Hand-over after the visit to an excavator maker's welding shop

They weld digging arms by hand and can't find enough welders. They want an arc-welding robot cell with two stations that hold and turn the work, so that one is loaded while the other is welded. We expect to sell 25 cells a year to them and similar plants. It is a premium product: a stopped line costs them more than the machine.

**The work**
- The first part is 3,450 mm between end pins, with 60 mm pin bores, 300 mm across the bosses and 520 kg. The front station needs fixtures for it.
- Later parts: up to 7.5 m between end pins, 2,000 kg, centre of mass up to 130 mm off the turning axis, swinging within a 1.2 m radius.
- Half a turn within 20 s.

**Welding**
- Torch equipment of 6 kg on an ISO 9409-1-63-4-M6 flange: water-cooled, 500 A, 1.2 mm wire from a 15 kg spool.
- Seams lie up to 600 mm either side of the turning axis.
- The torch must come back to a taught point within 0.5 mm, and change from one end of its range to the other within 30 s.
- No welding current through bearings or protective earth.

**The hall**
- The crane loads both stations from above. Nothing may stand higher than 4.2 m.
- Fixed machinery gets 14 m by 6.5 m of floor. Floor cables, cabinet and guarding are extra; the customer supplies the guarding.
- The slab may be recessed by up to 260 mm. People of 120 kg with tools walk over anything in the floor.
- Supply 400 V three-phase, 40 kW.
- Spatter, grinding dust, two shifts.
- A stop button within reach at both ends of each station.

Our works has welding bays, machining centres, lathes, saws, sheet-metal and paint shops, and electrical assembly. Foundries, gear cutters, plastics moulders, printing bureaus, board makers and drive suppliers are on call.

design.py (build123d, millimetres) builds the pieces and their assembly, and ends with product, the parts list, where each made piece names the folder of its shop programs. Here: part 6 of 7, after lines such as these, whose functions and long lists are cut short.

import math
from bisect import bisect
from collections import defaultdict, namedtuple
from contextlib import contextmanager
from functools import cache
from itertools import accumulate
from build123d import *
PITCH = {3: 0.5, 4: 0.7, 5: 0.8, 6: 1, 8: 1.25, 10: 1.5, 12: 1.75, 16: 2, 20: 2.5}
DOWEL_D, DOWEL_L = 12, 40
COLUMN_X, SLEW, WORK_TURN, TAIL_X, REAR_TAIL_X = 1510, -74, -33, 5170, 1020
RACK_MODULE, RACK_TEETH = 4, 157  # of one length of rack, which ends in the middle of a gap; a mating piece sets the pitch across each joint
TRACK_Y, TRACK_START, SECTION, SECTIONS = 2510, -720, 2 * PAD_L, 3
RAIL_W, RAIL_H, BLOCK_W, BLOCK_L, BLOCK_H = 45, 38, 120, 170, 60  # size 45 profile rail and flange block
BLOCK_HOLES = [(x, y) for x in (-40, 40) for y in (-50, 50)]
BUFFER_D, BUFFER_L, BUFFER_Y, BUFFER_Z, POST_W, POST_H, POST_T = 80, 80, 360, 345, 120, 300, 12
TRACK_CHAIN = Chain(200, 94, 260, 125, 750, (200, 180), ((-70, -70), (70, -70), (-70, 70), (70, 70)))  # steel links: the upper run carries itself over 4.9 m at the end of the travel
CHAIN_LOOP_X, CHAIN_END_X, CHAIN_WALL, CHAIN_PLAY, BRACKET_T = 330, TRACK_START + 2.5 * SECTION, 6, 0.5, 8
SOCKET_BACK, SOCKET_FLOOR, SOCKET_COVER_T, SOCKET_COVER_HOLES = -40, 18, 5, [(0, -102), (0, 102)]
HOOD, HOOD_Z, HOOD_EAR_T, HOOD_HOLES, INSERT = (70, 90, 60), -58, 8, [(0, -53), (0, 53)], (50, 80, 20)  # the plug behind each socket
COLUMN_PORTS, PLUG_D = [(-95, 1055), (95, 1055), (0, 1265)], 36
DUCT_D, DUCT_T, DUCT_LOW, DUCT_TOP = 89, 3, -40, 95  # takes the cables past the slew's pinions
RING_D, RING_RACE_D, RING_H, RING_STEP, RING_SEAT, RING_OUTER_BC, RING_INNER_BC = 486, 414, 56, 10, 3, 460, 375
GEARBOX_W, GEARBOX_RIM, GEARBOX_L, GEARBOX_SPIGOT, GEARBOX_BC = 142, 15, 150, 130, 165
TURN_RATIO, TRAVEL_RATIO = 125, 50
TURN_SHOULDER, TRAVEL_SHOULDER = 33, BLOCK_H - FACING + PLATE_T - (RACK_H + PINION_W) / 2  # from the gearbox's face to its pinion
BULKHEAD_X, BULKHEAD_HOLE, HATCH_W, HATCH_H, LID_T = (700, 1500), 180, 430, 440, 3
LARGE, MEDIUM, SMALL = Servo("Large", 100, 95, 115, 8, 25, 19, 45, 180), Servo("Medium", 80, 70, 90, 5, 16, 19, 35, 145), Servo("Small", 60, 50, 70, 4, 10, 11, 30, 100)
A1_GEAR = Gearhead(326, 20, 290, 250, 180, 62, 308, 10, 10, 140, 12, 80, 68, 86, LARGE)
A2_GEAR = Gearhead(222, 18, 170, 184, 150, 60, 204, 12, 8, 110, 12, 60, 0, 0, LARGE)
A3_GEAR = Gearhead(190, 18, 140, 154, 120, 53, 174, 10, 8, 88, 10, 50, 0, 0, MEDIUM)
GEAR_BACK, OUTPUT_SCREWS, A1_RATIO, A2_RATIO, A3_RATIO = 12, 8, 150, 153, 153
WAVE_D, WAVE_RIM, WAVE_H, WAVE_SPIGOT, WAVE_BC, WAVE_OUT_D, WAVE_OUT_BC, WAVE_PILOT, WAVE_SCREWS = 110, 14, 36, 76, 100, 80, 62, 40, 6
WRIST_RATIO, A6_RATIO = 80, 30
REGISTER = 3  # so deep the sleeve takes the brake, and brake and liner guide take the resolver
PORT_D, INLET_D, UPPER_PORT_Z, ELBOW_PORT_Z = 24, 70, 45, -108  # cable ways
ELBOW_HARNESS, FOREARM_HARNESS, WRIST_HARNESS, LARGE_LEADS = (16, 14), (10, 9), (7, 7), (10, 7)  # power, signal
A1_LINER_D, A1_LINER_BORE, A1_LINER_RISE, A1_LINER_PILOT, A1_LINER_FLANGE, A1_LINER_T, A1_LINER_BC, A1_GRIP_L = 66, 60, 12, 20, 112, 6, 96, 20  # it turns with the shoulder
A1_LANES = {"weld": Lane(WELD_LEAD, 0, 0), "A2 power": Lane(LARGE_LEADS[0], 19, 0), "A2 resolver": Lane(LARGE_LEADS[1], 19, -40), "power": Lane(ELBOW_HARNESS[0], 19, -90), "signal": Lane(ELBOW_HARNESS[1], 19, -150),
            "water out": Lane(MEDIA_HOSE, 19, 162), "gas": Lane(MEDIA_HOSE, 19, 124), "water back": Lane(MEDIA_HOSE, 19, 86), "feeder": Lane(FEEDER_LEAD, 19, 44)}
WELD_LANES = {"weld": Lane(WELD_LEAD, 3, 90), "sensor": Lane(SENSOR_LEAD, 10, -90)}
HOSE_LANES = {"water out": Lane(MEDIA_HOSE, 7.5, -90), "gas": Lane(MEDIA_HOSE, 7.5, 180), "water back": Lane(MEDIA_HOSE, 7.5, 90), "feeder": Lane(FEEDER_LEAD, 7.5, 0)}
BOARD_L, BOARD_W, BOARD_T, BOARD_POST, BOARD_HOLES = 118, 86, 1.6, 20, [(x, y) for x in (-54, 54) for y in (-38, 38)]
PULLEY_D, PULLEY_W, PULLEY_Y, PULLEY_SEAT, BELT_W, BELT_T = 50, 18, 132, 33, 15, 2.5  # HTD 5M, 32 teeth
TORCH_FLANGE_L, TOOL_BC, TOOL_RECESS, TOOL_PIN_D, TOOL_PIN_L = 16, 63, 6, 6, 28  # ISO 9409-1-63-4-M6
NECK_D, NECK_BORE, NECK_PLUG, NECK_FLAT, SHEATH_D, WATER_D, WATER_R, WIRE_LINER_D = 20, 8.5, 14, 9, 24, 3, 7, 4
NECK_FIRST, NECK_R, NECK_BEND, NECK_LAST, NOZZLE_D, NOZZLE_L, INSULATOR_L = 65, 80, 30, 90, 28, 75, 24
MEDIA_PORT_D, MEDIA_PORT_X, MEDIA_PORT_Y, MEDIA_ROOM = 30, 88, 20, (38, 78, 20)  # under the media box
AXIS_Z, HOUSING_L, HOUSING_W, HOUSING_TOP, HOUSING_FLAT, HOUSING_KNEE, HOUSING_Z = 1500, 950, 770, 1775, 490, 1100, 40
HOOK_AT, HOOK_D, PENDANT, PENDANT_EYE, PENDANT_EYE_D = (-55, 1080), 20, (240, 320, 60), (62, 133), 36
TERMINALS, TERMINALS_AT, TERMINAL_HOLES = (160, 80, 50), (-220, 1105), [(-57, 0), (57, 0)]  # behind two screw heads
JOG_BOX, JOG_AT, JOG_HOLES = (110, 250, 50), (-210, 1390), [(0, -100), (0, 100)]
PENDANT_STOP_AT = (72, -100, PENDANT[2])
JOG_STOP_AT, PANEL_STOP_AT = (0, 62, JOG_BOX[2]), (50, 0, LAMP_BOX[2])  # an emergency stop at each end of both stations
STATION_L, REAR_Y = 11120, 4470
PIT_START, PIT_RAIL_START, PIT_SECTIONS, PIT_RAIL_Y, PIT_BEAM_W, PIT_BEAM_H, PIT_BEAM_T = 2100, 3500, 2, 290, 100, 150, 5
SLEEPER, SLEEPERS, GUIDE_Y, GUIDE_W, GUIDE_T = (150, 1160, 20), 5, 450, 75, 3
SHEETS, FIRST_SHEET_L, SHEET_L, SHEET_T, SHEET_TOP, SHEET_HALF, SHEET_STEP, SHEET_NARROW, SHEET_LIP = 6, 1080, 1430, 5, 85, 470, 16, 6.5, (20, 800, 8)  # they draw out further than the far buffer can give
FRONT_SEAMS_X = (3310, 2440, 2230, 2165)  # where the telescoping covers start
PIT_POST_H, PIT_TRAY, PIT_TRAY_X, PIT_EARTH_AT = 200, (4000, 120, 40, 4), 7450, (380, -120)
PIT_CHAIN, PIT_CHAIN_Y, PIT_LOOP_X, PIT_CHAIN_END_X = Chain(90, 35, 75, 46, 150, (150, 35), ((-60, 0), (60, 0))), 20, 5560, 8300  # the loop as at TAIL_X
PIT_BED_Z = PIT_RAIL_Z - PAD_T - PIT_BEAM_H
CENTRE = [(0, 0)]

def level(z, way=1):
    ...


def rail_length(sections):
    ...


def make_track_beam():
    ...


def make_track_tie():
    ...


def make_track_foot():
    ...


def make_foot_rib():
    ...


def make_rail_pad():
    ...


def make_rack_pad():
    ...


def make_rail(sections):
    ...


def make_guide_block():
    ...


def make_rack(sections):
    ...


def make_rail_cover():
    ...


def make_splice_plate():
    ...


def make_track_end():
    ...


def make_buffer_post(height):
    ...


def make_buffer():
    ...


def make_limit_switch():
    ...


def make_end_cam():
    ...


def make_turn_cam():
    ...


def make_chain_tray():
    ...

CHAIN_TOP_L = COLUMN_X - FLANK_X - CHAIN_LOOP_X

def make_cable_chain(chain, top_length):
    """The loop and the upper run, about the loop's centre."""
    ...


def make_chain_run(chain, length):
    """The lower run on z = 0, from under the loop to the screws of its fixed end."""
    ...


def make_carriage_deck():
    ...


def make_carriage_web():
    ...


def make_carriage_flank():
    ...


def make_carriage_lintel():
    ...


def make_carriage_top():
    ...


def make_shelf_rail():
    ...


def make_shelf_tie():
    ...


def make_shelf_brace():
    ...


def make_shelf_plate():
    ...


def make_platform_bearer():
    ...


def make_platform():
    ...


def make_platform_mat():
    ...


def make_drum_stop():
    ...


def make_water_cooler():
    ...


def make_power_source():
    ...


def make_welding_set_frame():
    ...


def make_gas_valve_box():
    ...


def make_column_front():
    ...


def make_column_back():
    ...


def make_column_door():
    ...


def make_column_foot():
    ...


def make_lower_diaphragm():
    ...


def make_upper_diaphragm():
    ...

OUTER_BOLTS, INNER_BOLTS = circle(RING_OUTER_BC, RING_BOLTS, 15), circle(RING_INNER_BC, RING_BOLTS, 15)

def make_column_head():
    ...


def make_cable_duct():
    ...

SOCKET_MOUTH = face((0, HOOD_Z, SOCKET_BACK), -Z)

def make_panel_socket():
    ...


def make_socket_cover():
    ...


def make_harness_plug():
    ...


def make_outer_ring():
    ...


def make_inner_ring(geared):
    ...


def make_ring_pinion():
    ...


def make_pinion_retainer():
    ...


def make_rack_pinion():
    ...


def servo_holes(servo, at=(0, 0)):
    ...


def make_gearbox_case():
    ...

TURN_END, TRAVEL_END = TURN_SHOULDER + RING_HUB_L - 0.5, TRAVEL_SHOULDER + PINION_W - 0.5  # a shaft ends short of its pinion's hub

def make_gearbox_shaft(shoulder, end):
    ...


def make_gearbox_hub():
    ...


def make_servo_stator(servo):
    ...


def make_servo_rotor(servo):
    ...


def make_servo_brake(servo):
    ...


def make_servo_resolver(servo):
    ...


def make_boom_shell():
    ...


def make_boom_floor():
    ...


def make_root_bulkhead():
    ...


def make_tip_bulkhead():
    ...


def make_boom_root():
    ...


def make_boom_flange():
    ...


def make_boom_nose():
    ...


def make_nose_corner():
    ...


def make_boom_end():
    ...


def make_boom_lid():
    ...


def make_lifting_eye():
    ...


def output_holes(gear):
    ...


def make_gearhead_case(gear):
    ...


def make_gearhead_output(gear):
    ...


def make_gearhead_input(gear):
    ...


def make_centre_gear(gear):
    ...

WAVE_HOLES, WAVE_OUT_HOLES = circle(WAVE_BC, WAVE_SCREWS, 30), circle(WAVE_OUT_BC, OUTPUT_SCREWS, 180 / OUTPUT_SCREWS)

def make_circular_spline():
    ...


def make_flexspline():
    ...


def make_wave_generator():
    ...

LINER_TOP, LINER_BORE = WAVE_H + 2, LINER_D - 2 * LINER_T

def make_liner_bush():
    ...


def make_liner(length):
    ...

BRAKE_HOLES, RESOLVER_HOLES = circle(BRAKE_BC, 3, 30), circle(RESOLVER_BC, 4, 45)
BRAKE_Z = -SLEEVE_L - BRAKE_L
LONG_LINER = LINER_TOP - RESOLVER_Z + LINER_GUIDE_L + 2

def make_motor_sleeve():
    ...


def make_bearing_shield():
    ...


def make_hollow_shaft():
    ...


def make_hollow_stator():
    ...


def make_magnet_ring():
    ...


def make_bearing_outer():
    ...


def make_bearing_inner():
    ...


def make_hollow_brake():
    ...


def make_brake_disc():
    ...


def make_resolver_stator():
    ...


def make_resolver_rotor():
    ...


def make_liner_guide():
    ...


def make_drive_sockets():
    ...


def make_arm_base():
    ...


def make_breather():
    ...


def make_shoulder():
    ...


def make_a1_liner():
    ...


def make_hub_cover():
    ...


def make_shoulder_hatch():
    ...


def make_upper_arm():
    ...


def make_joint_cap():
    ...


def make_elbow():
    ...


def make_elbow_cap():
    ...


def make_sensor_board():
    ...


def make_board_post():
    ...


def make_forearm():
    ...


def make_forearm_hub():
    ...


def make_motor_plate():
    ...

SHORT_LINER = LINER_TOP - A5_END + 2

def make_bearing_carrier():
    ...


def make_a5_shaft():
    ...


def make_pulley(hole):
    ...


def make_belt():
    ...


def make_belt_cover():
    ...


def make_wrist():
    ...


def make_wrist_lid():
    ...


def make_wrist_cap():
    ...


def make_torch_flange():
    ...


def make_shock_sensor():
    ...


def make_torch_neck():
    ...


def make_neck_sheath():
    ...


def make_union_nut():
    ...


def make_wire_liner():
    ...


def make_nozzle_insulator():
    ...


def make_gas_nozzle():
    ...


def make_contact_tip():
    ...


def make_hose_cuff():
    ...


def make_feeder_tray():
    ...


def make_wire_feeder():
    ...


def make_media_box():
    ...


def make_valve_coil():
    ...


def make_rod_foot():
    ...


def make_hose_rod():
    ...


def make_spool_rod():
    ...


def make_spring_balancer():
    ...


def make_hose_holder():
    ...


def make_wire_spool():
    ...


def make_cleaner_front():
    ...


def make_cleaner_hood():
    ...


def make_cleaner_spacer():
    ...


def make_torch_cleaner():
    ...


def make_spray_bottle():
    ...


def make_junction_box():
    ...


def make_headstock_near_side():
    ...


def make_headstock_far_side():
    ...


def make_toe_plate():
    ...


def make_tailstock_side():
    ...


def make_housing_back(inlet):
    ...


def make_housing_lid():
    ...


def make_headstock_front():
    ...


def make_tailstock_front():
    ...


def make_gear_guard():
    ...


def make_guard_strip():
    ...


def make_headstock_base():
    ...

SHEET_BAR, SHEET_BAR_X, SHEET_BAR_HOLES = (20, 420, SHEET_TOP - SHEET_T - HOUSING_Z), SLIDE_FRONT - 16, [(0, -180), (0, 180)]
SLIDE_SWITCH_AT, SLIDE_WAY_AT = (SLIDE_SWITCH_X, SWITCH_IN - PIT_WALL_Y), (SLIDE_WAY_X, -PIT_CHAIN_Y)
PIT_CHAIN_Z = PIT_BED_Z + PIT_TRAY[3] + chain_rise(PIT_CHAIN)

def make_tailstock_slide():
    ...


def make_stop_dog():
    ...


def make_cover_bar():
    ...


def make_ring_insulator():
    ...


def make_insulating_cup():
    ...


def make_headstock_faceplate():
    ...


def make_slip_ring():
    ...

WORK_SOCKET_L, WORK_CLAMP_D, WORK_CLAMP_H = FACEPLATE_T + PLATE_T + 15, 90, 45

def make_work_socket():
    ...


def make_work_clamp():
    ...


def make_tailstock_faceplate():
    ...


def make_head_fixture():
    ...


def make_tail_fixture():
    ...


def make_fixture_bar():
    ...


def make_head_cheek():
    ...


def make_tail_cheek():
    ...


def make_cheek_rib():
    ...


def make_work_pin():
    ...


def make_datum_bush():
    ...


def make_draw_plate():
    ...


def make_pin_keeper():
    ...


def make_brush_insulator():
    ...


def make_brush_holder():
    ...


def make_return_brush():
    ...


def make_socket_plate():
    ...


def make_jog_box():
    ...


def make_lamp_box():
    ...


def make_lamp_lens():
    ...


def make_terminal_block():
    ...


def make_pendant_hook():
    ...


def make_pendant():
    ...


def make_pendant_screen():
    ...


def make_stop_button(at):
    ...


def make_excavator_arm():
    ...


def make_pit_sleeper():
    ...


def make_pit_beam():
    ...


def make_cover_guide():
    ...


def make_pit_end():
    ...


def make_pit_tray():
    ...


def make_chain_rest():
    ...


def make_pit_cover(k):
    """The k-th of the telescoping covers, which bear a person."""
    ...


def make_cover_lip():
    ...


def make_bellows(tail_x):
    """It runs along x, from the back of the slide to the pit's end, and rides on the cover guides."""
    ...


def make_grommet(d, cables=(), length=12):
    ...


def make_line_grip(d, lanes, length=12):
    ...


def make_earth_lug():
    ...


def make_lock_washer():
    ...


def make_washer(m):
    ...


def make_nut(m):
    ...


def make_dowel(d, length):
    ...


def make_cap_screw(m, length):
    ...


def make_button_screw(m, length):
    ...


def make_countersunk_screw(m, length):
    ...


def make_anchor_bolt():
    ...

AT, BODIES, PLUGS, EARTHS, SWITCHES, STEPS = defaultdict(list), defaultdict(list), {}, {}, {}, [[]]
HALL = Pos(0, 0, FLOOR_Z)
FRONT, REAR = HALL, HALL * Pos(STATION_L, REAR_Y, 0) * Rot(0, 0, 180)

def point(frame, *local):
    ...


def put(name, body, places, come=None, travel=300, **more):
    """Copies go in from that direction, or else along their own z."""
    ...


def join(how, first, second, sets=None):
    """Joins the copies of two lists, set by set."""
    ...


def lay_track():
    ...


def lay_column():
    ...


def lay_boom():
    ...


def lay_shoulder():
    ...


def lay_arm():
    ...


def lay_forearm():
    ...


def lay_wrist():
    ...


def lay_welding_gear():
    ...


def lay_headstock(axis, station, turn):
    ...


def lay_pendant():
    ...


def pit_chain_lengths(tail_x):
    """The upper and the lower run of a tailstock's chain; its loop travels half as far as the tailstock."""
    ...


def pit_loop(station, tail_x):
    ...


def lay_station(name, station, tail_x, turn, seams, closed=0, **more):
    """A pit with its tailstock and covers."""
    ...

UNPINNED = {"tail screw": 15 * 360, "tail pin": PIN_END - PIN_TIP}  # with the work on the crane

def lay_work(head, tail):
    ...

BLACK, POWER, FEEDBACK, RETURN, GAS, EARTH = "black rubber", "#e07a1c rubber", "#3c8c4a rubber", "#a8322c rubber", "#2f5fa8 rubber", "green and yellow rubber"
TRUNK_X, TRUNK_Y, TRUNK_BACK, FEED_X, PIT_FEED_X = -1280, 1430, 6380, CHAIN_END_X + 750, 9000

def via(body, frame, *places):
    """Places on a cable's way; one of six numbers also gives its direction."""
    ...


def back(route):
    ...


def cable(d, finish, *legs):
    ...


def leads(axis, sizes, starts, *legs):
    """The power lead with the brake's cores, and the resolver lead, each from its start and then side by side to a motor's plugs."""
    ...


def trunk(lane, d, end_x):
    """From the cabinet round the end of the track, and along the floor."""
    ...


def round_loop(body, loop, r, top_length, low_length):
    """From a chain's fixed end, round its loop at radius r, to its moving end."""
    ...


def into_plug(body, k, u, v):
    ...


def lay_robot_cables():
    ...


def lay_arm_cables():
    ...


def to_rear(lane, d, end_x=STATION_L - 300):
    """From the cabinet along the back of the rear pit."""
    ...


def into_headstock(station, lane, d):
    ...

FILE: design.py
def lay_station_cables():
    for k, (name, axis, station, tail_x, side) in enumerate((("front", "work", FRONT, TAIL_X, 1), ("rear", "rear work", REAR, STATION_L - REAR_TAIL_X, -1))):
        fed = lambda lane, d: (to_rear(lane, d) if k else trunk(-lane, d, -600)) + into_headstock(station, lane, d)
        terminal = lambda u: via("floor", AT["Terminal block"][k], (u, 0, TERMINALS[2], 0, 0, 1), (u, 0, TERMINALS[2] + 40, 0, 0, 1))
        for lane, d, u in ((1, 15, -65), (2, 16, 65)):  # power, signals
            cable(d, BLACK, fed(lane, d), via("floor", station, (500 + u, 0, 800)), back(terminal(u)))
        cable(7, EARTH, fed(3, 7), EARTHS[axis])
        leads(axis, LARGE_LEADS, [terminal(-45), terminal(45)], via("floor", station, (620, -40, AXIS_Z - 290)))
        leads(axis + " second", LARGE_LEADS, [terminal(-30), terminal(30)], via("floor", station, (640, -170, AXIS_Z, 0, 0, 1), (610, -70, AXIS_Z + 245, 0, 1, 0)))
        cable(10, BLACK, terminal(-12), via("floor", AT["Harness plug"][2 + k], (110, 30, HOOD[2] + 100)), into_plug("floor", 2 + k, 0, 0))
        cable(7, BLACK, terminal(2), via("floor", AT["Lamp box"][k], (0, -65, -160), (0, 0, -90, 0, 0, 1), (0, 0, 0, 0, 0, 1)))  # lamp, and both channels of the stop
        cable(4, BLACK, terminal(14), SWITCHES[axis])
        body, axis, tail, low = f"{name} tailstock", f"{name} shift", station * Pos(tail_x, 0, 0) * Rot(0, 0, 180), PIT_BED_Z - SLEEPER[2] / 2
        to_pit = lambda lane, d, x: (to_rear(-lane, d, STATION_L - x - 400) if k else trunk(-lane - 4, d, x - 400)) + via("floor", station * Pos(x, 0, 0), (0, side * 850, d / 2, 0, -side, 0), (0, side * 660, -110), (0, side * 540, low, 0, -side, 0))
        routes = []
        for lane, d in enumerate((LARGE_LEADS[0], 10, 7, 8), 1):  # motor, signals, earth, jog station with both channels of its stop
            x, u = PIT_FEED_X + 24 * lane, 15 * (lane - 2.5)
            tray = via("floor", station * Pos(x, PIT_CHAIN_Y, 0), (0, side * 210, low, 0, -side, 0), (-20, side * PIT_TRAY[1] / 2, PIT_BED_Z + PIT_TRAY[2] + 15, -0.5, -side, 0), (-150, u, PIT_BED_Z + PIT_TRAY[2] - 5, -1, 0, 0))
            rise = via(body, tail * Pos(*SLIDE_WAY_AT), (70, -u, PIT_CHAIN_Z + PIT_CHAIN.radius, -1, 0, 0), (0, -u, HOUSING_Z, 0, 0, 1), (0, -u, HOUSING_Z + 120, 0, 0, 1))
            routes.append(to_pit(lane, d, x) + tray + round_loop(body, pit_loop(station, tail_x) * Pos(0, u, 0), PIT_CHAIN.radius, *pit_chain_lengths(tail_x)) + rise)
        power, signal, earth, jog = routes
        cable(10, BLACK, signal)
        leads(axis, LARGE_LEADS, [power, signal[-1:]])
        cable(4, BLACK, signal[-1:], via(body, tail, (-550, -120, 320)), SWITCHES[axis])
        cable(8, BLACK, jog, via(body, tail, (-500, 150, 1000), (JOG_AT[0], HOUSING_W / 2, JOG_AT[1], 0, 1, 0)))
        cable(7, EARTH, earth, via(body, tail, (-720, -120, 220)), EARTHS[axis])
        cable(7, EARTH, to_pit(5, 7, PIT_START + 500), via("floor", station, (PIT_START + 480, side * 390, low), (PIT_START + 250, PIT_EARTH_AT[0] - 40, PIT_EARTH_AT[1] + 60)), EARTHS[f"{name} pit"])
    cable(18, RETURN, via("work", AT["Work socket"][0], (0, 0, WORK_SOCKET_L, 0, 0, 1)), via("work", AT["Work clamp"][0], (-130, 0, WORK_CLAMP_H + 120), (0, 0, WORK_CLAMP_H, 0, 0, -1)))  # work lead
    cable(18, RETURN, via("rear work", AT["Work socket"][1], (0, 0, WORK_SOCKET_L, 0, 0, 1)), via("rear work", AT["Work clamp"][1], (150, 185, WORK_CLAMP_H + 340), (0, 0, WORK_CLAMP_H, 0, 0, -1)))
    trail = [(590, -750), (-90, -630), (-735, -465), (-970, -55), (-1045, 620), (-935, 1110), (-1050, 1315), (-1275, 1150), (-1400, 780), (-1610, 710), (-1670, 860), (TRUNK_X - 245, TRUNK_Y + 200), (TRUNK_X - 245, TRUNK_BACK)]
    cable(10, "#3b4042 rubber", via("floor", AT["Pendant"][0], (0, -PENDANT[1] / 2, PENDANT[2] / 2, 0, -1, 0)), via("floor", HALL, (800, -560, 300), *[(x, y, 5) for x, y in trail]))


def lay_cell():
    lay_track()
    lay_column()
    lay_boom()
    lay_shoulder()
    lay_arm()
    lay_forearm()
    lay_wrist()
    lay_welding_gear()
    head = lay_headstock("work", FRONT, WORK_TURN)
    rear_head = lay_headstock("rear work", REAR, 0)
    lay_pendant()
    tail = lay_station("front", FRONT, TAIL_X, -WORK_TURN, FRONT_SEAMS_X, after=UNPINNED)
    first = STATION_L - REAR_TAIL_X - SHEET_BAR_X + 14 - FIRST_SHEET_L
    lay_station("rear", REAR, STATION_L - REAR_TAIL_X, 0, [first + (PIT_START - first) * k / (SHEETS - 1) for k in range(1, SHEETS - 1)], -930)
    lay_work(head, tail)
    join("magnet", put("Work clamp", "rear work", rear_head * Pos(0, -290)), ["Headstock faceplate-2"])  # it waits there for work
    lay_robot_cables()
    lay_arm_cables()
    lay_station_cables()


# Materials, finishes and bought units

S235, S355, A356, AL6061 = "mild steel S235", "structural steel S355", "aluminium A356", "aluminium 6061-T6"
WHITE, GREY, RED, BLUE = "#dde6df paint", "#bccabd paint", "#dc4228 paint", "#1478d2 paint"
TRACK_GUIDE, PIT_GUIDE = (f"profile rail guide size 45, {rail_length(n)} long, with flange blocks" for n in (SECTIONS, PIT_SECTIONS))
TRACK_RACK, PIT_RACK = (f"rack set module 4, {rail_length(n)} long, from lengths of {RACK_TEETH} teeth, with splined pinion of 30 teeth" for n in (SECTIONS, PIT_SECTIONS))
GEARED_RING, PLAIN_RING = "sealed four-point slewing bearing 414, hardened inner teeth module 5 x 67", "sealed four-point slewing bearing 414"
TURN_GEARBOX, TRAVEL_GEARBOX = (f"planetary gearbox size 142, {ratio}:1, 800 N m, taper roller bearings for 12.5 kN radial (25 at peak), with clamp hub 19 and splined shaft ISO 14 8 x 32 x 38" for ratio in (TURN_RATIO, TRAVEL_RATIO))
LARGE_SERVO = "AC servo motor 2 kW, 6.4 N m, 5000 rpm, with resolver and 24 V brake 8 N m"
MEDIUM_SERVO = "AC servo motor 1 kW, 3.2 N m, 6000 rpm, with resolver and 24 V brake 3.8 N m"
SMALL_SERVO = "AC servo motor 200 W, 0.64 N m, 6000 rpm, with resolver and 24 V brake 1.3 N m"
A1_REDUCER = f"hollow cycloidal reducer size 100, {A1_RATIO}:1, sealed, with output bearings and clamp hub 19"
A2_REDUCER = f"cycloidal reducer size 80, {A2_RATIO}:1, sealed, with output bearings and clamp hub 19"
A3_REDUCER = f"cycloidal reducer size 40, {A3_RATIO}:1, sealed, with output bearings and clamp hub 19"
WRIST_REDUCER, TORCH_REDUCER = (f"hollow strain wave reducer size 25, {ratio}:1, sealed, with crossed roller bearing" for ratio in (WRIST_RATIO, A6_RATIO))
HOLLOW_MOTOR, HOLLOW_BRAKE, RESOLVER = "frameless servo motor 76 x 30, 400 W, 0.9 N m", "spring-applied hollow brake 24 V, 1.5 N m, with a centring recess", "hollow resolver size 21"
WELDING_SET = "MIG/MAG power source 400 V 500 A with a fused 42 V 6 A feeder outlet, on its water cooler"
BALANCER, BRUSH = "spring balancer 2 kg with hose holder", "welding current collector 600 A with sprung copper-graphite brush, on an insulating foot"
TEACH_PENDANT = "teach pendant 24 V with two-channel emergency stop and enabling switch"
JOG_STATION = "key-switched jog station 24 V with two-channel emergency stop"
MEDIA_BOX = "media box for welding current, gas, water and air"
TORCH = "water-cooled robot torch neck 500 A, 30 degrees, insulated, with wire liner, contact tip for 1.2 mm and screwed nozzle"
LONG_CHAIN = f"steel cable chain {TRACK_CHAIN.width} x {TRACK_CHAIN.height}, radius {TRACK_CHAIN.radius}, 10.5 m, self-supporting over 6 m with 5 kg/m, with end brackets"
SHORT_CHAIN = f"cable chain {PIT_CHAIN.width} x {PIT_CHAIN.height}, radius {PIT_CHAIN.radius}, 3.2 m, with end brackets"
BELLOWS, SIGNAL_LAMP = "way bellows of coated fabric, 940 wide, 5.6 m drawn out, with stiffeners and end frames", "signal lamp 24 V 2 W and two-channel emergency stop in their box"
STANDARDS = {"Cap": "ISO4762", "Button": "ISO7380", "Countersunk": "ISO10642", "Washer": "ISO7089", "Nut": "ISO4035", "Dowel": "ISO2338"}


def made(folder, material, finish, threads=None):
    return {"folder": folder, "material": material, "finish": finish, **({"threads": threads} if threads else {})}


def bought(what, finish, grams, material=None, threads=None, **more):
    return {"bought": what, "finish": finish, "grams": grams, **({"material": material} if material else {}), **({"threads": threads} if threads else {}), **more}


def thread(m, plane, at, depth, male=False, pitch=None):
    return {"male": male, "d": m, "pitch": pitch or PITCH[m], "from": point(plane.location, *at, 0), "to": point(plane.location, *at, -depth)}


def threads(m, depth, plane, points):
    return [thread(m, plane, at, depth) for at in points]


def nozzle_thread(male):
    return thread(SHEATH_D, level(INSULATOR_L - NECK_PLUG), (0, 0), INSULATOR_L - NECK_PLUG - 1, male, 1.5)


def servo_threads(size, plane, at=(0, 0)):
    return threads(size.screw, 2 * size.screw, plane, servo_holes(size, at))


if __name__ == "__main__":
    lay_cell()
    assembly = Compound(children=[
        *[at * make_track_foot() for at in AT["Track foot"]],  # Track foot
        *[at * make_track_beam() for at in AT["Track beam"]],  # Track beam
        *[at * make_foot_rib() for at in AT["Foot rib"]],  # Foot rib
        *[at * make_track_tie() for at in AT["Track tie"]],  # Track tie
        *[at * make_rack_pad() for at in AT["Rack pad"]],  # Rack pad
        *[at * make_rail_pad() for at in AT["Rail pad"]],  # Rail pad
        *[at * make_track_end() for at in AT["Track end"]],  # Track end
        *[at * make_buffer_post(POST_H) for at in AT["Buffer post"]],  # Buffer post
        *[at * make_end_cam() for at in AT["End cam"]],  # End cam
        *[at * make_buffer() for at in AT["Buffer"]],  # Buffer
        *[at * make_anchor_bolt() for at in AT["Anchor bolt"]],  # Anchor bolt
        *[at * make_chain_tray() for at in AT["Chain tray"]],  # Chain tray
        *[at * make_button_screw(5, 8) for at in AT["Button screw M5x8"]],  # Button screw M5x8
        *[at * make_splice_plate() for at in AT["Splice plate"]],  # Splice plate
        *[at * make_cap_screw(8, 25) for at in AT["Cap screw M8x25"]],  # Cap screw M8x25
        *[at * make_lock_washer() for at in AT["Lock washer"]],  # Lock washer
        *[at * make_earth_lug() for at in AT["Earth lug"]],  # Earth lug
        *[at * make_washer(8) for at in AT["Washer M8"]],  # Washer M8
        *[at * make_cap_screw(8, 16) for at in AT["Cap screw M8x16"]],  # Cap screw M8x16
        *[at * make_rail(SECTIONS) for at in AT["Track rail"]],  # Track rail
        *[at * make_guide_block() for at in AT["Track block"]],  # Track block
        *[at * make_cap_screw(12, 40) for at in AT["Cap screw M12x40"]],  # Cap screw M12x40
        AT["Track rack"][0] * make_rack(SECTIONS),  # Track rack-1
        *[at * make_cap_screw(8, 45) for at in AT["Cap screw M8x45"]],  # Cap screw M8x45
        AT["Carriage deck"][0] * make_carriage_deck(),  # Carriage deck-1
        *[at * make_carriage_web() for at in AT["Carriage web"]],  # Carriage web
        *[at * make_carriage_flank() for at in AT["Carriage flank"]],  # Carriage flank
        *[at * make_carriage_lintel() for at in AT["Carriage lintel"]],  # Carriage lintel
        *[at * make_platform_bearer() for at in AT["Platform bearer"]],  # Platform bearer
        AT["Carriage top"][0] * make_carriage_top(),  # Carriage top-1
        AT["Platform"][0] * make_platform(),  # Platform-1
        *[at * make_drum_stop() for at in AT["Drum stop"]],  # Drum stop
        *[at * make_shelf_brace() for at in AT["Shelf brace"]],  # Shelf brace
        *[at * make_shelf_rail() for at in AT["Shelf rail"]],  # Shelf rail
        *[at * make_shelf_tie() for at in AT["Shelf tie"]],  # Shelf tie
        AT["Shelf plate"][0] * make_shelf_plate(),  # Shelf plate-1
        *[at * make_gearbox_case() for at in AT["Travel gearbox"]],  # Travel gearbox
        *[at * make_gearbox_shaft(TRAVEL_SHOULDER, TRAVEL_END) for at in AT["Travel gearbox shaft"]],  # Travel gearbox shaft
        *[at * make_gearbox_hub() for at in AT["Travel gearbox hub"]],  # Travel gearbox hub
        *[at * make_servo_stator(LARGE) for at in AT["Large servo stator"]],  # Large servo stator
        *[at * make_servo_rotor(LARGE) for at in AT["Large servo rotor"]],  # Large servo rotor
        *[at * make_servo_brake(LARGE) for at in AT["Large servo brake"]],  # Large servo brake
        *[at * make_servo_resolver(LARGE) for at in AT["Large servo resolver"]],  # Large servo resolver
        *[at * make_cap_screw(10, 35) for at in AT["Cap screw M10x35"]],  # Cap screw M10x35
        AT["Track pinion"][0] * make_rack_pinion(),  # Track pinion-1
        *[at * make_pin_keeper() for at in AT["Pin keeper"]],  # Pin keeper
        *[at * make_cap_screw(12, 25) for at in AT["Cap screw M12x25"]],  # Cap screw M12x25
        *[at * make_limit_switch() for at in AT["Limit switch"]],  # Limit switch
        *[at * make_cap_screw(5, 30) for at in AT["Cap screw M5x30"]],  # Cap screw M5x30
        AT["Track chain run"][0] * make_chain_run(TRACK_CHAIN, CHAIN_END_X - CHAIN_LOOP_X),  # Track chain run-1
        AT["Cable chain"][0] * make_cable_chain(TRACK_CHAIN, CHAIN_TOP_L),  # Cable chain-1
        *[at * make_countersunk_screw(6, 20) for at in AT["Countersunk screw M6x20"]],  # Countersunk screw M6x20
        *[at * make_dowel(DOWEL_D, DOWEL_L) for at in AT["Dowel 12x40"]],  # Dowel 12x40
        AT["Platform mat"][0] * make_platform_mat(),  # Platform mat-1
        *[at * make_rail_cover() for at in AT["Rail cover"]],  # Rail cover
        *[at * make_button_screw(8, 12) for at in AT["Button screw M8x12"]],  # Button screw M8x12
        AT["Column foot"][0] * make_column_foot(),  # Column foot-1
        AT["Column back"][0] * make_column_back(),  # Column back-1
        AT["Lower diaphragm"][0] * make_lower_diaphragm(),  # Lower diaphragm-1
        AT["Upper diaphragm"][0] * make_upper_diaphragm(),  # Upper diaphragm-1
        AT["Column front"][0] * make_column_front(),  # Column front-1
        AT["Column head"][0] * make_column_head(),  # Column head-1
        AT["Cable duct"][0] * make_cable_duct(),  # Cable duct-1
        *[at * make_grommet(DUCT_D - 2 * DUCT_T, (73,)) for at in AT["Duct grommet"]],  # Duct grommet
        *[at * make_gearbox_case() for at in AT["Turn gearbox"]],  # Turn gearbox
        *[at * make_gearbox_shaft(TURN_SHOULDER, TURN_END) for at in AT["Turn gearbox shaft"]],  # Turn gearbox shaft
        *[at * make_gearbox_hub() for at in AT["Turn gearbox hub"]],  # Turn gearbox hub
        *[at * make_ring_pinion() for at in AT["Ring pinion"]],  # Ring pinion
        *[at * make_pinion_retainer() for at in AT["Pinion retainer"]],  # Pinion retainer
        *[at * make_countersunk_screw(12, 30) for at in AT["Countersunk screw M12x30"]],  # Countersunk screw M12x30
        *[at * make_outer_ring() for at in AT["Geared outer ring"]],  # Geared outer ring
        *[at * make_inner_ring(True) for at in AT["Geared inner ring"]],  # Geared inner ring
        *[at * make_cap_screw(12, 55) for at in AT["Cap screw M12x55"]],  # Cap screw M12x55
        *[at * make_grommet(PLUG_D) for at in AT["Hole plug"]],  # Hole plug
        *[at * make_cap_screw(16, 50) for at in AT["Cap screw M16x50"]],  # Cap screw M16x50
        AT["Column door"][0] * make_column_door(),  # Column door-1
        *[at * make_button_screw(6, 12) for at in AT["Button screw M6x12"]],  # Button screw M6x12
        *[at * make_panel_socket() for at in AT["Panel socket"]],  # Panel socket
        *[at * make_harness_plug() for at in AT["Harness plug"]],  # Harness plug
        *[at * make_socket_cover() for at in AT["Socket cover"]],  # Socket cover
        *[at * make_cap_screw(6, 16) for at in AT["Cap screw M6x16"]],  # Cap screw M6x16
        AT["Water cooler"][0] * make_water_cooler(),  # Water cooler-1
        AT["Power source"][0] * make_power_source(),  # Power source-1
        AT["Welding set frame"][0] * make_welding_set_frame(),  # Welding set frame-1
        AT["Gas valve box"][0] * make_gas_valve_box(),  # Gas valve box-1
        *[at * make_cap_screw(6, 12) for at in AT["Cap screw M6x12"]],  # Cap screw M6x12
        AT["Boom shell"][0] * make_boom_shell(),  # Boom shell-1
        AT["Root bulkhead"][0] * make_root_bulkhead(),  # Root bulkhead-1
        AT["Tip bulkhead"][0] * make_tip_bulkhead(),  # Tip bulkhead-1
        AT["Boom floor"][0] * make_boom_floor(),  # Boom floor-1
        AT["Boom root"][0] * make_boom_root(),  # Boom root-1
        AT["Boom flange"][0] * make_boom_flange(),  # Boom flange-1
        AT["Boom nose"][0] * make_boom_nose(),  # Boom nose-1
        *[at * make_nose_corner() for at in AT["Nose corner"]],  # Nose corner
        AT["Boom end"][0] * make_boom_end(),  # Boom end-1
        *[at * make_lifting_eye() for at in AT["Lifting eye"]],  # Lifting eye
        *[at * make_turn_cam() for at in AT["Turn cam"]],  # Turn cam
        *[at * make_grommet(BULKHEAD_HOLE, (166,)) for at in AT["Bulkhead grommet"]],  # Bulkhead grommet
        *[at * make_cap_screw(12, 45) for at in AT["Cap screw M12x45"]],  # Cap screw M12x45
        AT["Boom lid"][0] * make_boom_lid(),  # Boom lid-1
        AT["Arm base"][0] * make_arm_base(),  # Arm base-1
        AT["Breather"][0] * make_breather(),  # Breather-1
        AT["A1 reducer"][0] * make_gearhead_case(A1_GEAR),  # A1 reducer-1
        AT["A1 reducer output"][0] * make_gearhead_output(A1_GEAR),  # A1 reducer output-1
        AT["A1 reducer input"][0] * make_gearhead_input(A1_GEAR),  # A1 reducer input-1
        AT["A1 reducer centre gear"][0] * make_centre_gear(A1_GEAR),  # A1 reducer centre gear-1
        AT["Shoulder"][0] * make_shoulder(),  # Shoulder-1
        *[at * make_grommet(PORT_D, ELBOW_HARNESS[:1]) for at in AT["Arm grommet"]],  # Arm grommet
        *[at * make_grommet(PORT_D, ELBOW_HARNESS[1:]) for at in AT["Signal grommet"]],  # Signal grommet
        AT["Weld grommet"][0] * make_line_grip(MEDIA_PORT_D, WELD_LANES),  # Weld grommet-1
        AT["Hose grommet"][0] * make_line_grip(MEDIA_PORT_D, HOSE_LANES),  # Hose grommet-1
        *[at * make_grommet(PORT_D) for at in AT["Blind grommet"]],  # Blind grommet
        AT["A1 liner"][0] * make_a1_liner(),  # A1 liner-1
        AT["A1 grip"][0] * make_line_grip(A1_LINER_BORE, A1_LANES, A1_GRIP_L),  # A1 grip-1
        AT["Shoulder hatch"][0] * make_shoulder_hatch(),  # Shoulder hatch-1
        *[at * make_button_screw(5, 12) for at in AT["Button screw M5x12"]],  # Button screw M5x12
        AT["A2 reducer"][0] * make_gearhead_case(A2_GEAR),  # A2 reducer-1
        AT["A2 reducer output"][0] * make_gearhead_output(A2_GEAR),  # A2 reducer output-1
        AT["A2 reducer input"][0] * make_gearhead_input(A2_GEAR),  # A2 reducer input-1
        *[at * make_cap_screw(8, 35) for at in AT["Cap screw M8x35"]],  # Cap screw M8x35
        AT["Hub cover"][0] * make_hub_cover(),  # Hub cover-1
        AT["Upper arm"][0] * make_upper_arm(),  # Upper arm-1
        AT["Elbow"][0] * make_elbow(),  # Elbow-1
        AT["A3 reducer"][0] * make_gearhead_case(A3_GEAR),  # A3 reducer-1
        AT["A3 reducer output"][0] * make_gearhead_output(A3_GEAR),  # A3 reducer output-1
        AT["A3 reducer input"][0] * make_gearhead_input(A3_GEAR),  # A3 reducer input-1
        AT["Medium servo stator"][0] * make_servo_stator(MEDIUM),  # Medium servo stator-1
        AT["Medium servo rotor"][0] * make_servo_rotor(MEDIUM),  # Medium servo rotor-1
        AT["Medium servo brake"][0] * make_servo_brake(MEDIUM),  # Medium servo brake-1
        AT["Medium servo resolver"][0] * make_servo_resolver(MEDIUM),  # Medium servo resolver-1
        *[at * make_cap_screw(5, 16) for at in AT["Cap screw M5x16"]],  # Cap screw M5x16
        *[at * make_motor_sleeve() for at in AT["Motor sleeve"]],  # Motor sleeve
        *[at * make_bearing_outer() for at in AT["Bearing outer ring"]],  # Bearing outer ring
        *[at * make_bearing_inner() for at in AT["Bearing inner ring"]],  # Bearing inner ring
        *[at * make_hollow_stator() for at in AT["Hollow stator"]],  # Hollow stator
        *[at * make_hollow_shaft() for at in AT["Hollow shaft"]],  # Hollow shaft
        *[at * make_magnet_ring() for at in AT["Magnet ring"]],  # Magnet ring
        *[at * make_bearing_shield() for at in AT["Bearing shield"]],  # Bearing shield
        *[at * make_hollow_brake() for at in AT["Hollow brake"]],  # Hollow brake
        *[at * make_brake_disc() for at in AT["Brake disc"]],  # Brake disc
        *[at * make_cap_screw(3, 30) for at in AT["Cap screw M3x30"]],  # Cap screw M3x30
        *[at * make_cap_screw(3, 25) for at in AT["Cap screw M3x25"]],  # Cap screw M3x25
        *[at * make_resolver_stator() for at in AT["Resolver stator"]],  # Resolver stator
        *[at * make_resolver_rotor() for at in AT["Resolver rotor"]],  # Resolver rotor
        *[at * make_drive_sockets() for at in AT["Drive sockets"]],  # Drive sockets
        *[at * make_liner_guide() for at in AT["Liner guide"]],  # Liner guide
        *[at * make_circular_spline() for at in AT["Wrist circular spline"]],  # Wrist circular spline
        *[at * make_flexspline() for at in AT["Wrist flexspline"]],  # Wrist flexspline
        *[at * make_wave_generator() for at in AT["Wrist wave generator"]],  # Wrist wave generator

        *[at * make_liner(LONG_LINER) for at in AT["Long liner"]],  # Long liner
        *[at * make_liner_bush() for at in AT["Liner bush"]],  # Liner bush
        *[at * make_board_post() for at in AT["Board post"]],  # Board post
        AT["Sensor board"][0] * make_sensor_board(),  # Sensor board-1
        *[at * make_cap_screw(3, 8) for at in AT["Cap screw M3x8"]],  # Cap screw M3x8
        AT["Elbow cap"][0] * make_elbow_cap(),  # Elbow cap-1
        *[at * make_washer(12) for at in AT["Washer M12"]],  # Washer M12
        *[at * make_joint_cap() for at in AT["Joint cap"]],  # Joint cap
        *[at * make_washer(10) for at in AT["Washer M10"]],  # Washer M10
        *[at * make_cap_screw(10, 40) for at in AT["Cap screw M10x40"]],  # Cap screw M10x40
        AT["Forearm hub"][0] * make_forearm_hub(),  # Forearm hub-1
        AT["Harness grip"][0] * make_grommet(LINER_BORE, FOREARM_HARNESS, 7),  # Harness grip-1
        *[at * make_cap_screw(5, 20) for at in AT["Cap screw M5x20"]],  # Cap screw M5x20
        AT["Forearm"][0] * make_forearm(),  # Forearm-1
        AT["Bearing carrier"][0] * make_bearing_carrier(),  # Bearing carrier-1
        AT["A5 shaft"][0] * make_a5_shaft(),  # A5 shaft-1
        *[at * make_cap_screw(5, 25) for at in AT["Cap screw M5x25"]],  # Cap screw M5x25
        AT["Short liner"][0] * make_liner(SHORT_LINER),  # Short liner-1
        AT["Wrist grip"][0] * make_grommet(LINER_BORE, WRIST_HARNESS, 7),  # Wrist grip-1
        AT["Motor plate"][0] * make_motor_plate(),  # Motor plate-1
        AT["Small servo stator"][0] * make_servo_stator(SMALL),  # Small servo stator-1
        AT["Small servo rotor"][0] * make_servo_rotor(SMALL),  # Small servo rotor-1
        AT["Small servo brake"][0] * make_servo_brake(SMALL),  # Small servo brake-1
        AT["Small servo resolver"][0] * make_servo_resolver(SMALL),  # Small servo resolver-1
        *[at * make_cap_screw(4, 10) for at in AT["Cap screw M4x10"]],  # Cap screw M4x10
        *[at * make_cap_screw(4, 12) for at in AT["Cap screw M4x12"]],  # Cap screw M4x12
        AT["Motor pulley"][0] * make_pulley(SMALL.shaft),  # Motor pulley-1
        AT["Reducer pulley"][0] * make_pulley(PULLEY_SEAT),  # Reducer pulley-1
        AT["Belt"][0] * make_belt(),  # Belt-1
        AT["Belt cover"][0] * make_belt_cover(),  # Belt cover-1
        AT["Wrist"][0] * make_wrist(),  # Wrist-1
        AT["Torch circular spline"][0] * make_circular_spline(),  # Torch circular spline-1
        AT["Torch flexspline"][0] * make_flexspline(),  # Torch flexspline-1
        AT["Torch wave generator"][0] * make_wave_generator(),  # Torch wave generator-1
        AT["Wrist lid"][0] * make_wrist_lid(),  # Wrist lid-1
        *[at * make_button_screw(4, 10) for at in AT["Button screw M4x10"]],  # Button screw M4x10
        AT["Wrist cap"][0] * make_wrist_cap(),  # Wrist cap-1
        *[at * make_button_screw(4, 12) for at in AT["Button screw M4x12"]],  # Button screw M4x12
        AT["Hose cuff"][0] * make_hose_cuff(),  # Hose cuff-1
        AT["Torch flange"][0] * make_torch_flange(),  # Torch flange-1
        AT["Dowel 6x28"][0] * make_dowel(TOOL_PIN_D, TOOL_PIN_L),  # Dowel 6x28-1
        AT["Shock sensor"][0] * make_shock_sensor(),  # Shock sensor-1
        *[at * make_cap_screw(6, 20) for at in AT["Cap screw M6x20"]],  # Cap screw M6x20
        AT["Torch neck"][0] * make_torch_neck(),  # Torch neck-1
        AT["Neck sheath"][0] * make_neck_sheath(),  # Neck sheath-1
        AT["Union nut"][0] * make_union_nut(),  # Union nut-1
        AT["Wire liner"][0] * make_wire_liner(),  # Wire liner-1
        AT["Contact tip"][0] * make_contact_tip(),  # Contact tip-1
        AT["Nozzle insulator"][0] * make_nozzle_insulator(),  # Nozzle insulator-1
        AT["Gas nozzle"][0] * make_gas_nozzle(),  # Gas nozzle-1
        AT["Feeder tray"][0] * make_feeder_tray(),  # Feeder tray-1
        AT["Wire feeder"][0] * make_wire_feeder(),  # Wire feeder-1
        AT["Media box"][0] * make_media_box(),  # Media box-1
        AT["Valve coil"][0] * make_valve_coil(),  # Valve coil-1
        *[at * make_rod_foot() for at in AT["Rod foot"]],  # Rod foot
        AT["Hose rod"][0] * make_hose_rod(),  # Hose rod-1
        *[at * make_cap_screw(8, 20) for at in AT["Cap screw M8x20"]],  # Cap screw M8x20
        AT["Spring balancer"][0] * make_spring_balancer(),  # Spring balancer-1
        AT["Hose holder"][0] * make_hose_holder(),  # Hose holder-1
        AT["Spool rod"][0] * make_spool_rod(),  # Spool rod-1
        AT["Wire spool"][0] * make_wire_spool(),  # Wire spool-1
        *[at * make_cap_screw(8, 70) for at in AT["Cap screw M8x70"]],  # Cap screw M8x70
        *[at * make_cleaner_spacer() for at in AT["Cleaner spacer"]],  # Cleaner spacer
        AT["Cleaner front"][0] * make_cleaner_front(),  # Cleaner front-1
        AT["Cleaner hood"][0] * make_cleaner_hood(),  # Cleaner hood-1
        AT["Torch cleaner"][0] * make_torch_cleaner(),  # Torch cleaner-1
        AT["Spray bottle"][0] * make_spray_bottle(),  # Spray bottle-1
        AT["Junction box"][0] * make_junction_box(),  # Junction box-1
        *[at * make_headstock_base() for at in AT["Headstock base"]],  # Headstock base
        *[at * make_headstock_front() for at in AT["Headstock front"]],  # Headstock front
        *[at * make_housing_back(True) for at in AT["Housing back"]],  # Housing back
        *[at * make_headstock_near_side() for at in AT["Headstock near side"]],  # Headstock near side
        *[at * make_headstock_far_side() for at in AT["Headstock far side"]],  # Headstock far side
        *[at * make_gear_guard() for at in AT["Gear guard"]],  # Gear guard
        *[at * make_nut(16) for at in AT["Nut M16"]],  # Nut M16
        *[at * make_cap_screw(16, 55) for at in AT["Cap screw M16x55"]],  # Cap screw M16x55
        *[at * make_terminal_block() for at in AT["Terminal block"]],  # Terminal block
        *[at * make_button_screw(8, 20) for at in AT["Button screw M8x20"]],  # Button screw M8x20
        *[at * make_socket_plate() for at in AT["Socket plate"]],  # Socket plate
        *[at * make_button_screw(6, 16) for at in AT["Button screw M6x16"]],  # Button screw M6x16
        *[at * make_lamp_box() for at in AT["Lamp box"]],  # Lamp box
        *[at * make_lamp_lens() for at in AT["Lamp lens"]],  # Lamp lens
        *[at * make_stop_button(PANEL_STOP_AT) for at in AT["Headstock stop button"]],  # Headstock stop button
        *[at * make_guard_strip() for at in AT["Guard strip"]],  # Guard strip
        *[at * make_button_screw(6, 10) for at in AT["Button screw M6x10"]],  # Button screw M6x10
        *[at * make_grommet(INLET_D, (60,)) for at in AT["Housing grommet"]],  # Housing grommet
        *[at * make_housing_lid() for at in AT["Housing lid"]],  # Housing lid
        *[at * make_brush_insulator() for at in AT["Brush insulator"]],  # Brush insulator
        *[at * make_brush_holder() for at in AT["Brush holder"]],  # Brush holder
        *[at * make_return_brush() for at in AT["Return brush"]],  # Return brush
        *[at * make_headstock_faceplate() for at in AT["Headstock faceplate"]],  # Headstock faceplate
        *[at * make_ring_insulator() for at in AT["Ring insulator"]],  # Ring insulator
        *[at * make_insulating_cup() for at in AT["Insulating cup"]],  # Insulating cup
        *[at * make_slip_ring() for at in AT["Slip ring"]],  # Slip ring
        *[at * make_work_socket() for at in AT["Work socket"]],  # Work socket
        AT["Pendant hook"][0] * make_pendant_hook(),  # Pendant hook-1
        AT["Pendant"][0] * make_pendant(),  # Pendant-1
        AT["Pendant screen"][0] * make_pendant_screen(),  # Pendant screen-1
        AT["Stop button"][0] * make_stop_button(PENDANT_STOP_AT),  # Stop button-1
        *[at * make_pit_sleeper() for at in AT["Pit sleeper"]],  # Pit sleeper
        *[at * make_pit_beam() for at in AT["Pit beam"]],  # Pit beam
        *[at * make_cover_guide() for at in AT["Cover guide"]],  # Cover guide
        *[at * make_pit_end() for at in AT["Pit end"]],  # Pit end
        *[at * make_pit_tray() for at in AT["Pit tray"]],  # Pit tray
        *[at * make_chain_rest() for at in AT["Chain rest"]],  # Chain rest
        *[at * make_buffer_post(PIT_POST_H) for at in AT["Pit post"]],  # Pit post
        *[at * make_rail(PIT_SECTIONS) for at in AT["Pit rail"]],  # Pit rail
        *[at * make_guide_block() for at in AT["Pit block"]],  # Pit block
        *[at * make_rack(PIT_SECTIONS) for at in AT["Pit rack"]],  # Pit rack
        *[at * make_tailstock_slide() for at in AT["Tailstock slide"]],  # Tailstock slide
        *[at * make_tailstock_front() for at in AT["Tailstock front"]],  # Tailstock front
        *[at * make_housing_back(False) for at in AT["Tailstock back"]],  # Tailstock back
        *[at * make_tailstock_side() for at in AT["Tailstock side"]],  # Tailstock side
        *[at * make_stop_dog() for at in AT["Stop dog"]],  # Stop dog
        *[at * make_cover_bar() for at in AT["Cover bar"]],  # Cover bar
        *[at * make_rack_pinion() for at in AT["Pit pinion"]],  # Pit pinion
        AT["Front chain run"][0] * make_chain_run(PIT_CHAIN, pit_chain_lengths(TAIL_X)[1]),  # Front chain run-1
        AT["Front chain"][0] * make_cable_chain(PIT_CHAIN, pit_chain_lengths(TAIL_X)[0]),  # Front chain-1
        *[at * make_toe_plate() for at in AT["Toe plate"]],  # Toe plate
        *[at * make_jog_box() for at in AT["Jog box"]],  # Jog box
        *[at * make_stop_button(JOG_STOP_AT) for at in AT["Tailstock stop button"]],  # Tailstock stop button
        *[at * make_outer_ring() for at in AT["Plain outer ring"]],  # Plain outer ring
        *[at * make_inner_ring(False) for at in AT["Plain inner ring"]],  # Plain inner ring
        *[at * make_tailstock_faceplate() for at in AT["Tailstock faceplate"]],  # Tailstock faceplate
        *[at * make_cover_lip() for at in AT["Cover lip"]],  # Cover lip
        *[at * make_pit_cover(5) for at in AT["Pit cover F"]],  # Pit cover F
        *[at * make_pit_cover(4) for at in AT["Pit cover E"]],  # Pit cover E
        *[at * make_pit_cover(3) for at in AT["Pit cover D"]],  # Pit cover D
        *[at * make_pit_cover(2) for at in AT["Pit cover C"]],  # Pit cover C
        *[at * make_pit_cover(1) for at in AT["Pit cover B"]],  # Pit cover B
        *[at * make_pit_cover(0) for at in AT["Pit cover A"]],  # Pit cover A
        AT["Front bellows"][0] * make_bellows(TAIL_X),  # Front bellows-1
        AT["Rear chain run"][0] * make_chain_run(PIT_CHAIN, pit_chain_lengths(STATION_L - REAR_TAIL_X)[1]),  # Rear chain run-1
        AT["Rear chain"][0] * make_cable_chain(PIT_CHAIN, pit_chain_lengths(STATION_L - REAR_TAIL_X)[0]),  # Rear chain-1
        AT["Rear bellows"][0] * make_bellows(STATION_L - REAR_TAIL_X),  # Rear bellows-1
        AT["Head fixture"][0] * make_head_fixture(),  # Head fixture-1
        *[at * make_head_cheek() for at in AT["Head cheek"]],  # Head cheek
        *[at * make_cheek_rib() for at in AT["Cheek rib"]],  # Cheek rib
        *[at * make_fixture_bar() for at in AT["Fixture bar"]],  # Fixture bar
        *[at * make_datum_bush() for at in AT["Datum bush"]],  # Datum bush
        *[at * make_draw_plate() for at in AT["Draw plate"]],  # Draw plate
        AT["Tail fixture"][0] * make_tail_fixture(),  # Tail fixture-1
        *[at * make_tail_cheek() for at in AT["Tail cheek"]],  # Tail cheek
        *[at * make_excavator_arm() for at in AT["Excavator arm"]],  # Excavator arm
        *[at * make_work_pin() for at in AT["Work pin"]],  # Work pin
        *[at * make_work_clamp() for at in AT["Work clamp"]],  # Work clamp
    ])

    product = {
        "name": "Column-and-boom arc welding robot cell",
        "yearly": 25,
        "pieces": {
            "Track foot": made("track_foot", S235, GREY),
            "Track beam": made("track_beam", S235, GREY),
            "Foot rib": made("foot_rib", S235, GREY),
            "Track tie": made("track_tie", S235, GREY),
            "Rack pad": made("rack_pad", S355, "steel"),
            "Rail pad": made("rail_pad", S355, "steel"),
            "Track end": made("track_end", S235, GREY),
            "Buffer post": made("buffer_post", S235, GREY),
            "End cam": made("end_cam", S235, GREY),
            "Limit switch": bought("inductive reference and overtravel switch 24 V", "#d9c550 plastic", 120),
            "Buffer": bought("polyurethane buffer 80 x 80 with stud M12", "black rubber", 450, "rubber", [thread(12, level(0), (0, 0), 16, male=True)]),
            "Anchor bolt": bought("bonded anchor M20 with nut and washer", "zinc steel", 550),
            "Chain tray": made("chain_tray", S235, GREY),
            "Splice plate": made("splice_plate", S235, GREY),
            "Lock washer": bought("toothed lock washer DIN 6797 A 8.4", "zinc steel", 1),
            "Earth lug": bought("ring cable lug 16 mm2 for M8", "copper", 8, "copper"),
            "Track rail": bought(TRACK_GUIDE, "steel", 122000),
            "Track block": bought(TRACK_GUIDE, "steel", 2800, threads=threads(12, 22, level(BLOCK_H), BLOCK_HOLES)),
            "Track rack": bought(TRACK_RACK, "blackened steel", 125000),
            "Carriage deck": made("carriage_deck", S355, RED),
            "Carriage web": made("carriage_web", S355, RED),
            "Carriage flank": made("carriage_flank", S235, RED),
            "Carriage lintel": made("carriage_lintel", S355, RED),
            "Platform bearer": made("platform_bearer", S235, RED),
            "Carriage top": made("carriage_top", S355, RED),
            "Platform": made("platform", S235, RED),
            "Drum stop": made("drum_stop", S235, WHITE),
            "Shelf brace": made("shelf_brace", S235, RED),
            "Shelf rail": made("shelf_rail", S235, RED),
            "Shelf tie": made("shelf_tie", S235, RED),
            "Shelf plate": made("shelf_plate", S235, RED),
            "Travel gearbox": bought(TRAVEL_GEARBOX, "black paint", 11500, threads=servo_threads(LARGE, level(-GEARBOX_L, -1))),
            "Travel gearbox shaft": bought(TRAVEL_GEARBOX, "steel", 6000, threads=threads(12, 24, level(TRAVEL_END), CENTRE)),
            "Travel gearbox hub": bought(TRAVEL_GEARBOX, "steel", 450),
            "Large servo stator": bought(LARGE_SERVO, "black paint", 4300),
            "Large servo rotor": bought(LARGE_SERVO, "steel", 1300),
            "Large servo brake": bought(LARGE_SERVO, "black paint", 1200),
            "Large servo resolver": bought(LARGE_SERVO, "black plastic", 300),
            "Track pinion": bought(TRACK_RACK, "blackened steel", 3100),
            "Pin keeper": made("pin_keeper", S355, BLUE),
            "Cable chain": bought(LONG_CHAIN, "black paint", 23000, S355),
            "Track chain run": bought(LONG_CHAIN, "black paint", 129000, S355),
            "Platform mat": made("platform_mat", "rubber", "#30383a rubber"),
            "Rail cover": made("rail_cover", S235, GREY),
            "Column foot": made("column_foot", S355, RED),
            "Column back": made("column_back", S235, RED),
            "Lower diaphragm": made("lower_diaphragm", S235, RED),
            "Upper diaphragm": made("upper_diaphragm", S235, RED),
            "Column front": made("column_front", S235, RED),
            "Column head": made("column_head", S355, RED),
            "Cable duct": made("cable_duct", S235, RED),
            "Duct grommet": bought("edge grommet 73 in 83", "black rubber", 25, "rubber NBR"),
            "Hole plug": bought("blind grommet 36", "#d5dad6 rubber", 14, "rubber NBR"),
            "Turn gearbox": bought(TURN_GEARBOX, "black paint", 11500, threads=servo_threads(LARGE, level(-GEARBOX_L, -1))),
            "Turn gearbox shaft": bought(TURN_GEARBOX, "steel", 6000, threads=threads(12, 24, level(TURN_END), CENTRE)),
            "Turn gearbox hub": bought(TURN_GEARBOX, "steel", 450),
            "Ring pinion": made("ring_pinion", "case-hardening steel 16MnCr5", "steel"),
            "Pinion retainer": made("pinion_retainer", "alloy steel 42CrMo4", "blackened steel"),
            "Geared outer ring": bought(GEARED_RING, "blackened steel", 16000),
            "Geared inner ring": bought(GEARED_RING, "steel", 15000, threads=threads(12, 24, level(RING_H), INNER_BOLTS)),
            "Column door": made("column_door", S235, RED),
            "Panel socket": bought("heavy-duty modular panel socket, 72 poles, 690 V 16 A", "#8d938c paint", 700, "aluminium A380",
                                   threads(5, 12, SOCKET_MOUTH, HOOD_HOLES) + threads(4, 10, level(SOCKET_FLOOR), SOCKET_COVER_HOLES)),
            "Harness plug": bought("heavy-duty modular plug, 72 poles, 690 V 16 A, keyed and finger-safe, in a hood with cable glands", "#8d938c paint", 450, "aluminium A380"),
            "Socket cover": bought("protective cover with gasket for a heavy-duty panel socket, IP65", "#8d938c paint", 200, "aluminium A380"),
            "Water cooler": bought(WELDING_SET, "#dfe4e6 paint", 38000),
            "Power source": bought(WELDING_SET, "#dfe4e6 paint", 72000),
            "Welding set frame": bought(WELDING_SET, "black plastic", 6000),
            "Gas valve box": bought("shielding gas valve 24 V with flow switch", "#2d6a9f paint", 2200),
            "Boom shell": made("boom_shell", S235, WHITE),
            "Root bulkhead": made("root_bulkhead", S235, WHITE),
            "Tip bulkhead": made("tip_bulkhead", S235, WHITE),
            "Boom floor": made("boom_floor", S235, WHITE),
            "Boom root": made("boom_root", S355, WHITE),
            "Boom flange": made("boom_flange", S355, WHITE),
            "Boom nose": made("boom_nose", S235, WHITE),
            "Nose corner": made("nose_corner", S235, WHITE),
            "Boom end": made("boom_end", S235, WHITE),
            "Lifting eye": bought("weld-on lifting eye, 2 t", WHITE, 550, S355),
            "Boom lid": made("boom_lid", S235, WHITE),
            "Turn cam": made("turn_cam", S235, WHITE),
            "Bulkhead grommet": bought("edge grommet 166 in 180", "black rubber", 70, "rubber NBR"),
            "Breather": bought("breather cap M16", "black plastic", 60, threads=[thread(16, level(0), (0, 0), 12, male=True)]),
            "Arm base": made("arm_base", "ductile iron", WHITE),
            "A1 reducer": bought(A1_REDUCER, "blackened steel", 17800, threads=servo_threads(A1_GEAR.servo, level(-GEAR_BACK, -1), (A1_GEAR.offset, 0))),
            "A1 reducer output": bought(A1_REDUCER, "steel", 4000, threads=threads(A1_GEAR.out_screw, 20, level(A1_GEAR.height), output_holes(A1_GEAR))),
            "A1 reducer input": bought(A1_REDUCER, "steel", 300),
            "A1 reducer centre gear": bought(A1_REDUCER, "steel", 1200),
            "Shoulder": made("shoulder", "ductile iron", WHITE),
            "Arm grommet": bought("slit cable grommet 16 in 24", "black rubber", 6, "rubber NBR"),
            "Signal grommet": bought("slit cable grommet 14 in 24", "black rubber", 6, "rubber NBR"),
            "Weld grommet": bought("slit cable grommet 18 and 4 in 30", "black rubber", 9, "rubber NBR"),
            "Hose grommet": bought("slit cable grommet 3 x 8 and 10 in 30", "black rubber", 9, "rubber NBR"),
            "Blind grommet": bought("blind grommet 24", "black rubber", 7, "rubber NBR"),
            "A1 liner": made("a1_liner", "acetal (POM)", "white plastic"),
            "A1 grip": bought("slit cable grommet for nine lines in 60, gripping", "black rubber", 55, "rubber NBR"),
            "Shoulder hatch": made("shoulder_hatch", S235, WHITE),
            "A2 reducer": bought(A2_REDUCER, "blackened steel", 10200, threads=servo_threads(A2_GEAR.servo, level(-GEAR_BACK, -1), (A2_GEAR.offset, 0))),
            "A2 reducer output": bought(A2_REDUCER, "steel", 2900, threads=threads(A2_GEAR.out_screw, 20, level(A2_GEAR.height), output_holes(A2_GEAR))),
            "A2 reducer input": bought(A2_REDUCER, "steel", 300),
            "Hub cover": made("hub_cover", S235, WHITE),
            "Upper arm": made("upper_arm", A356, WHITE),
            "Elbow": made("elbow", A356, WHITE),
            "A3 reducer": bought(A3_REDUCER, "blackened steel", 6900, threads=servo_threads(A3_GEAR.servo, level(-GEAR_BACK, -1), (A3_GEAR.offset, 0))),
            "A3 reducer output": bought(A3_REDUCER, "steel", 2200, threads=threads(A3_GEAR.out_screw, 20, level(A3_GEAR.height), output_holes(A3_GEAR))),
            "A3 reducer input": bought(A3_REDUCER, "steel", 230),
            "Medium servo stator": bought(MEDIUM_SERVO, "black paint", 2100),
            "Medium servo rotor": bought(MEDIUM_SERVO, "steel", 700),
            "Medium servo brake": bought(MEDIUM_SERVO, "black paint", 650),
            "Medium servo resolver": bought(MEDIUM_SERVO, "black plastic", 200),
            "Motor sleeve": made("motor_sleeve", AL6061, "aluminium"),
            "Bearing shield": made("bearing_shield", AL6061, "aluminium"),
            "Drive sockets": bought("keyed motor and signal sockets, 630 V 5 A, on a ring bracket", "black plastic", 45),
            "Bearing outer ring": bought("ball bearing 61807-2RZ", "steel", 17),
            "Bearing inner ring": bought("ball bearing 61807-2RZ", "steel", 12),
            "Hollow stator": bought(HOLLOW_MOTOR, "copper", 620),
            "Hollow shaft": made("hollow_shaft", "alloy steel 42CrMo4", "steel"),
            "Magnet ring": bought(HOLLOW_MOTOR, "blackened steel", 105),
            "Hollow brake": bought(HOLLOW_BRAKE, "blackened steel", 480, threads=threads(3, 9, level(BRAKE_Z + REGISTER, -1), [(x, -y) for x, y in RESOLVER_HOLES])),
            "Brake disc": bought(HOLLOW_BRAKE, "steel", 50),
            "Resolver stator": bought(RESOLVER, "steel", 120),
            "Resolver rotor": bought(RESOLVER, "copper", 45),
            "Wrist circular spline": bought(WRIST_REDUCER, "steel", 850),
            "Wrist flexspline": bought(WRIST_REDUCER, "steel", 480, threads=threads(5, 13, level(WAVE_H), WAVE_OUT_HOLES)),
            "Wrist wave generator": bought(WRIST_REDUCER, "steel", 220),
            "Long liner": made("long_liner", "stainless steel 304", "steel"),
            "Liner bush": made("liner_bush", AL6061, "aluminium"),
            "Liner guide": made("liner_guide", "phosphor bronze", "bronze"),
            "Board post": bought("hexagon spacer M3 x 20, male and female", "brass", 4, "brass C360", [thread(3, level(0), (0, 0), 6, male=True), thread(3, level(BOARD_POST), (0, 0), 9)]),
            "Sensor board": made("sensor_board", "FR4", "green"),
            "Elbow cap": made("elbow_cap", "PA12", RED),
            "Joint cap": made("joint_cap", "PA12", RED),
            "Forearm hub": made("forearm_hub", AL6061, "aluminium"),
            "Harness grip": bought("slit cable grommet 10 and 9 in 26, gripping", "black rubber", 6, "rubber NBR"),
            "Forearm": made("forearm", A356, RED),
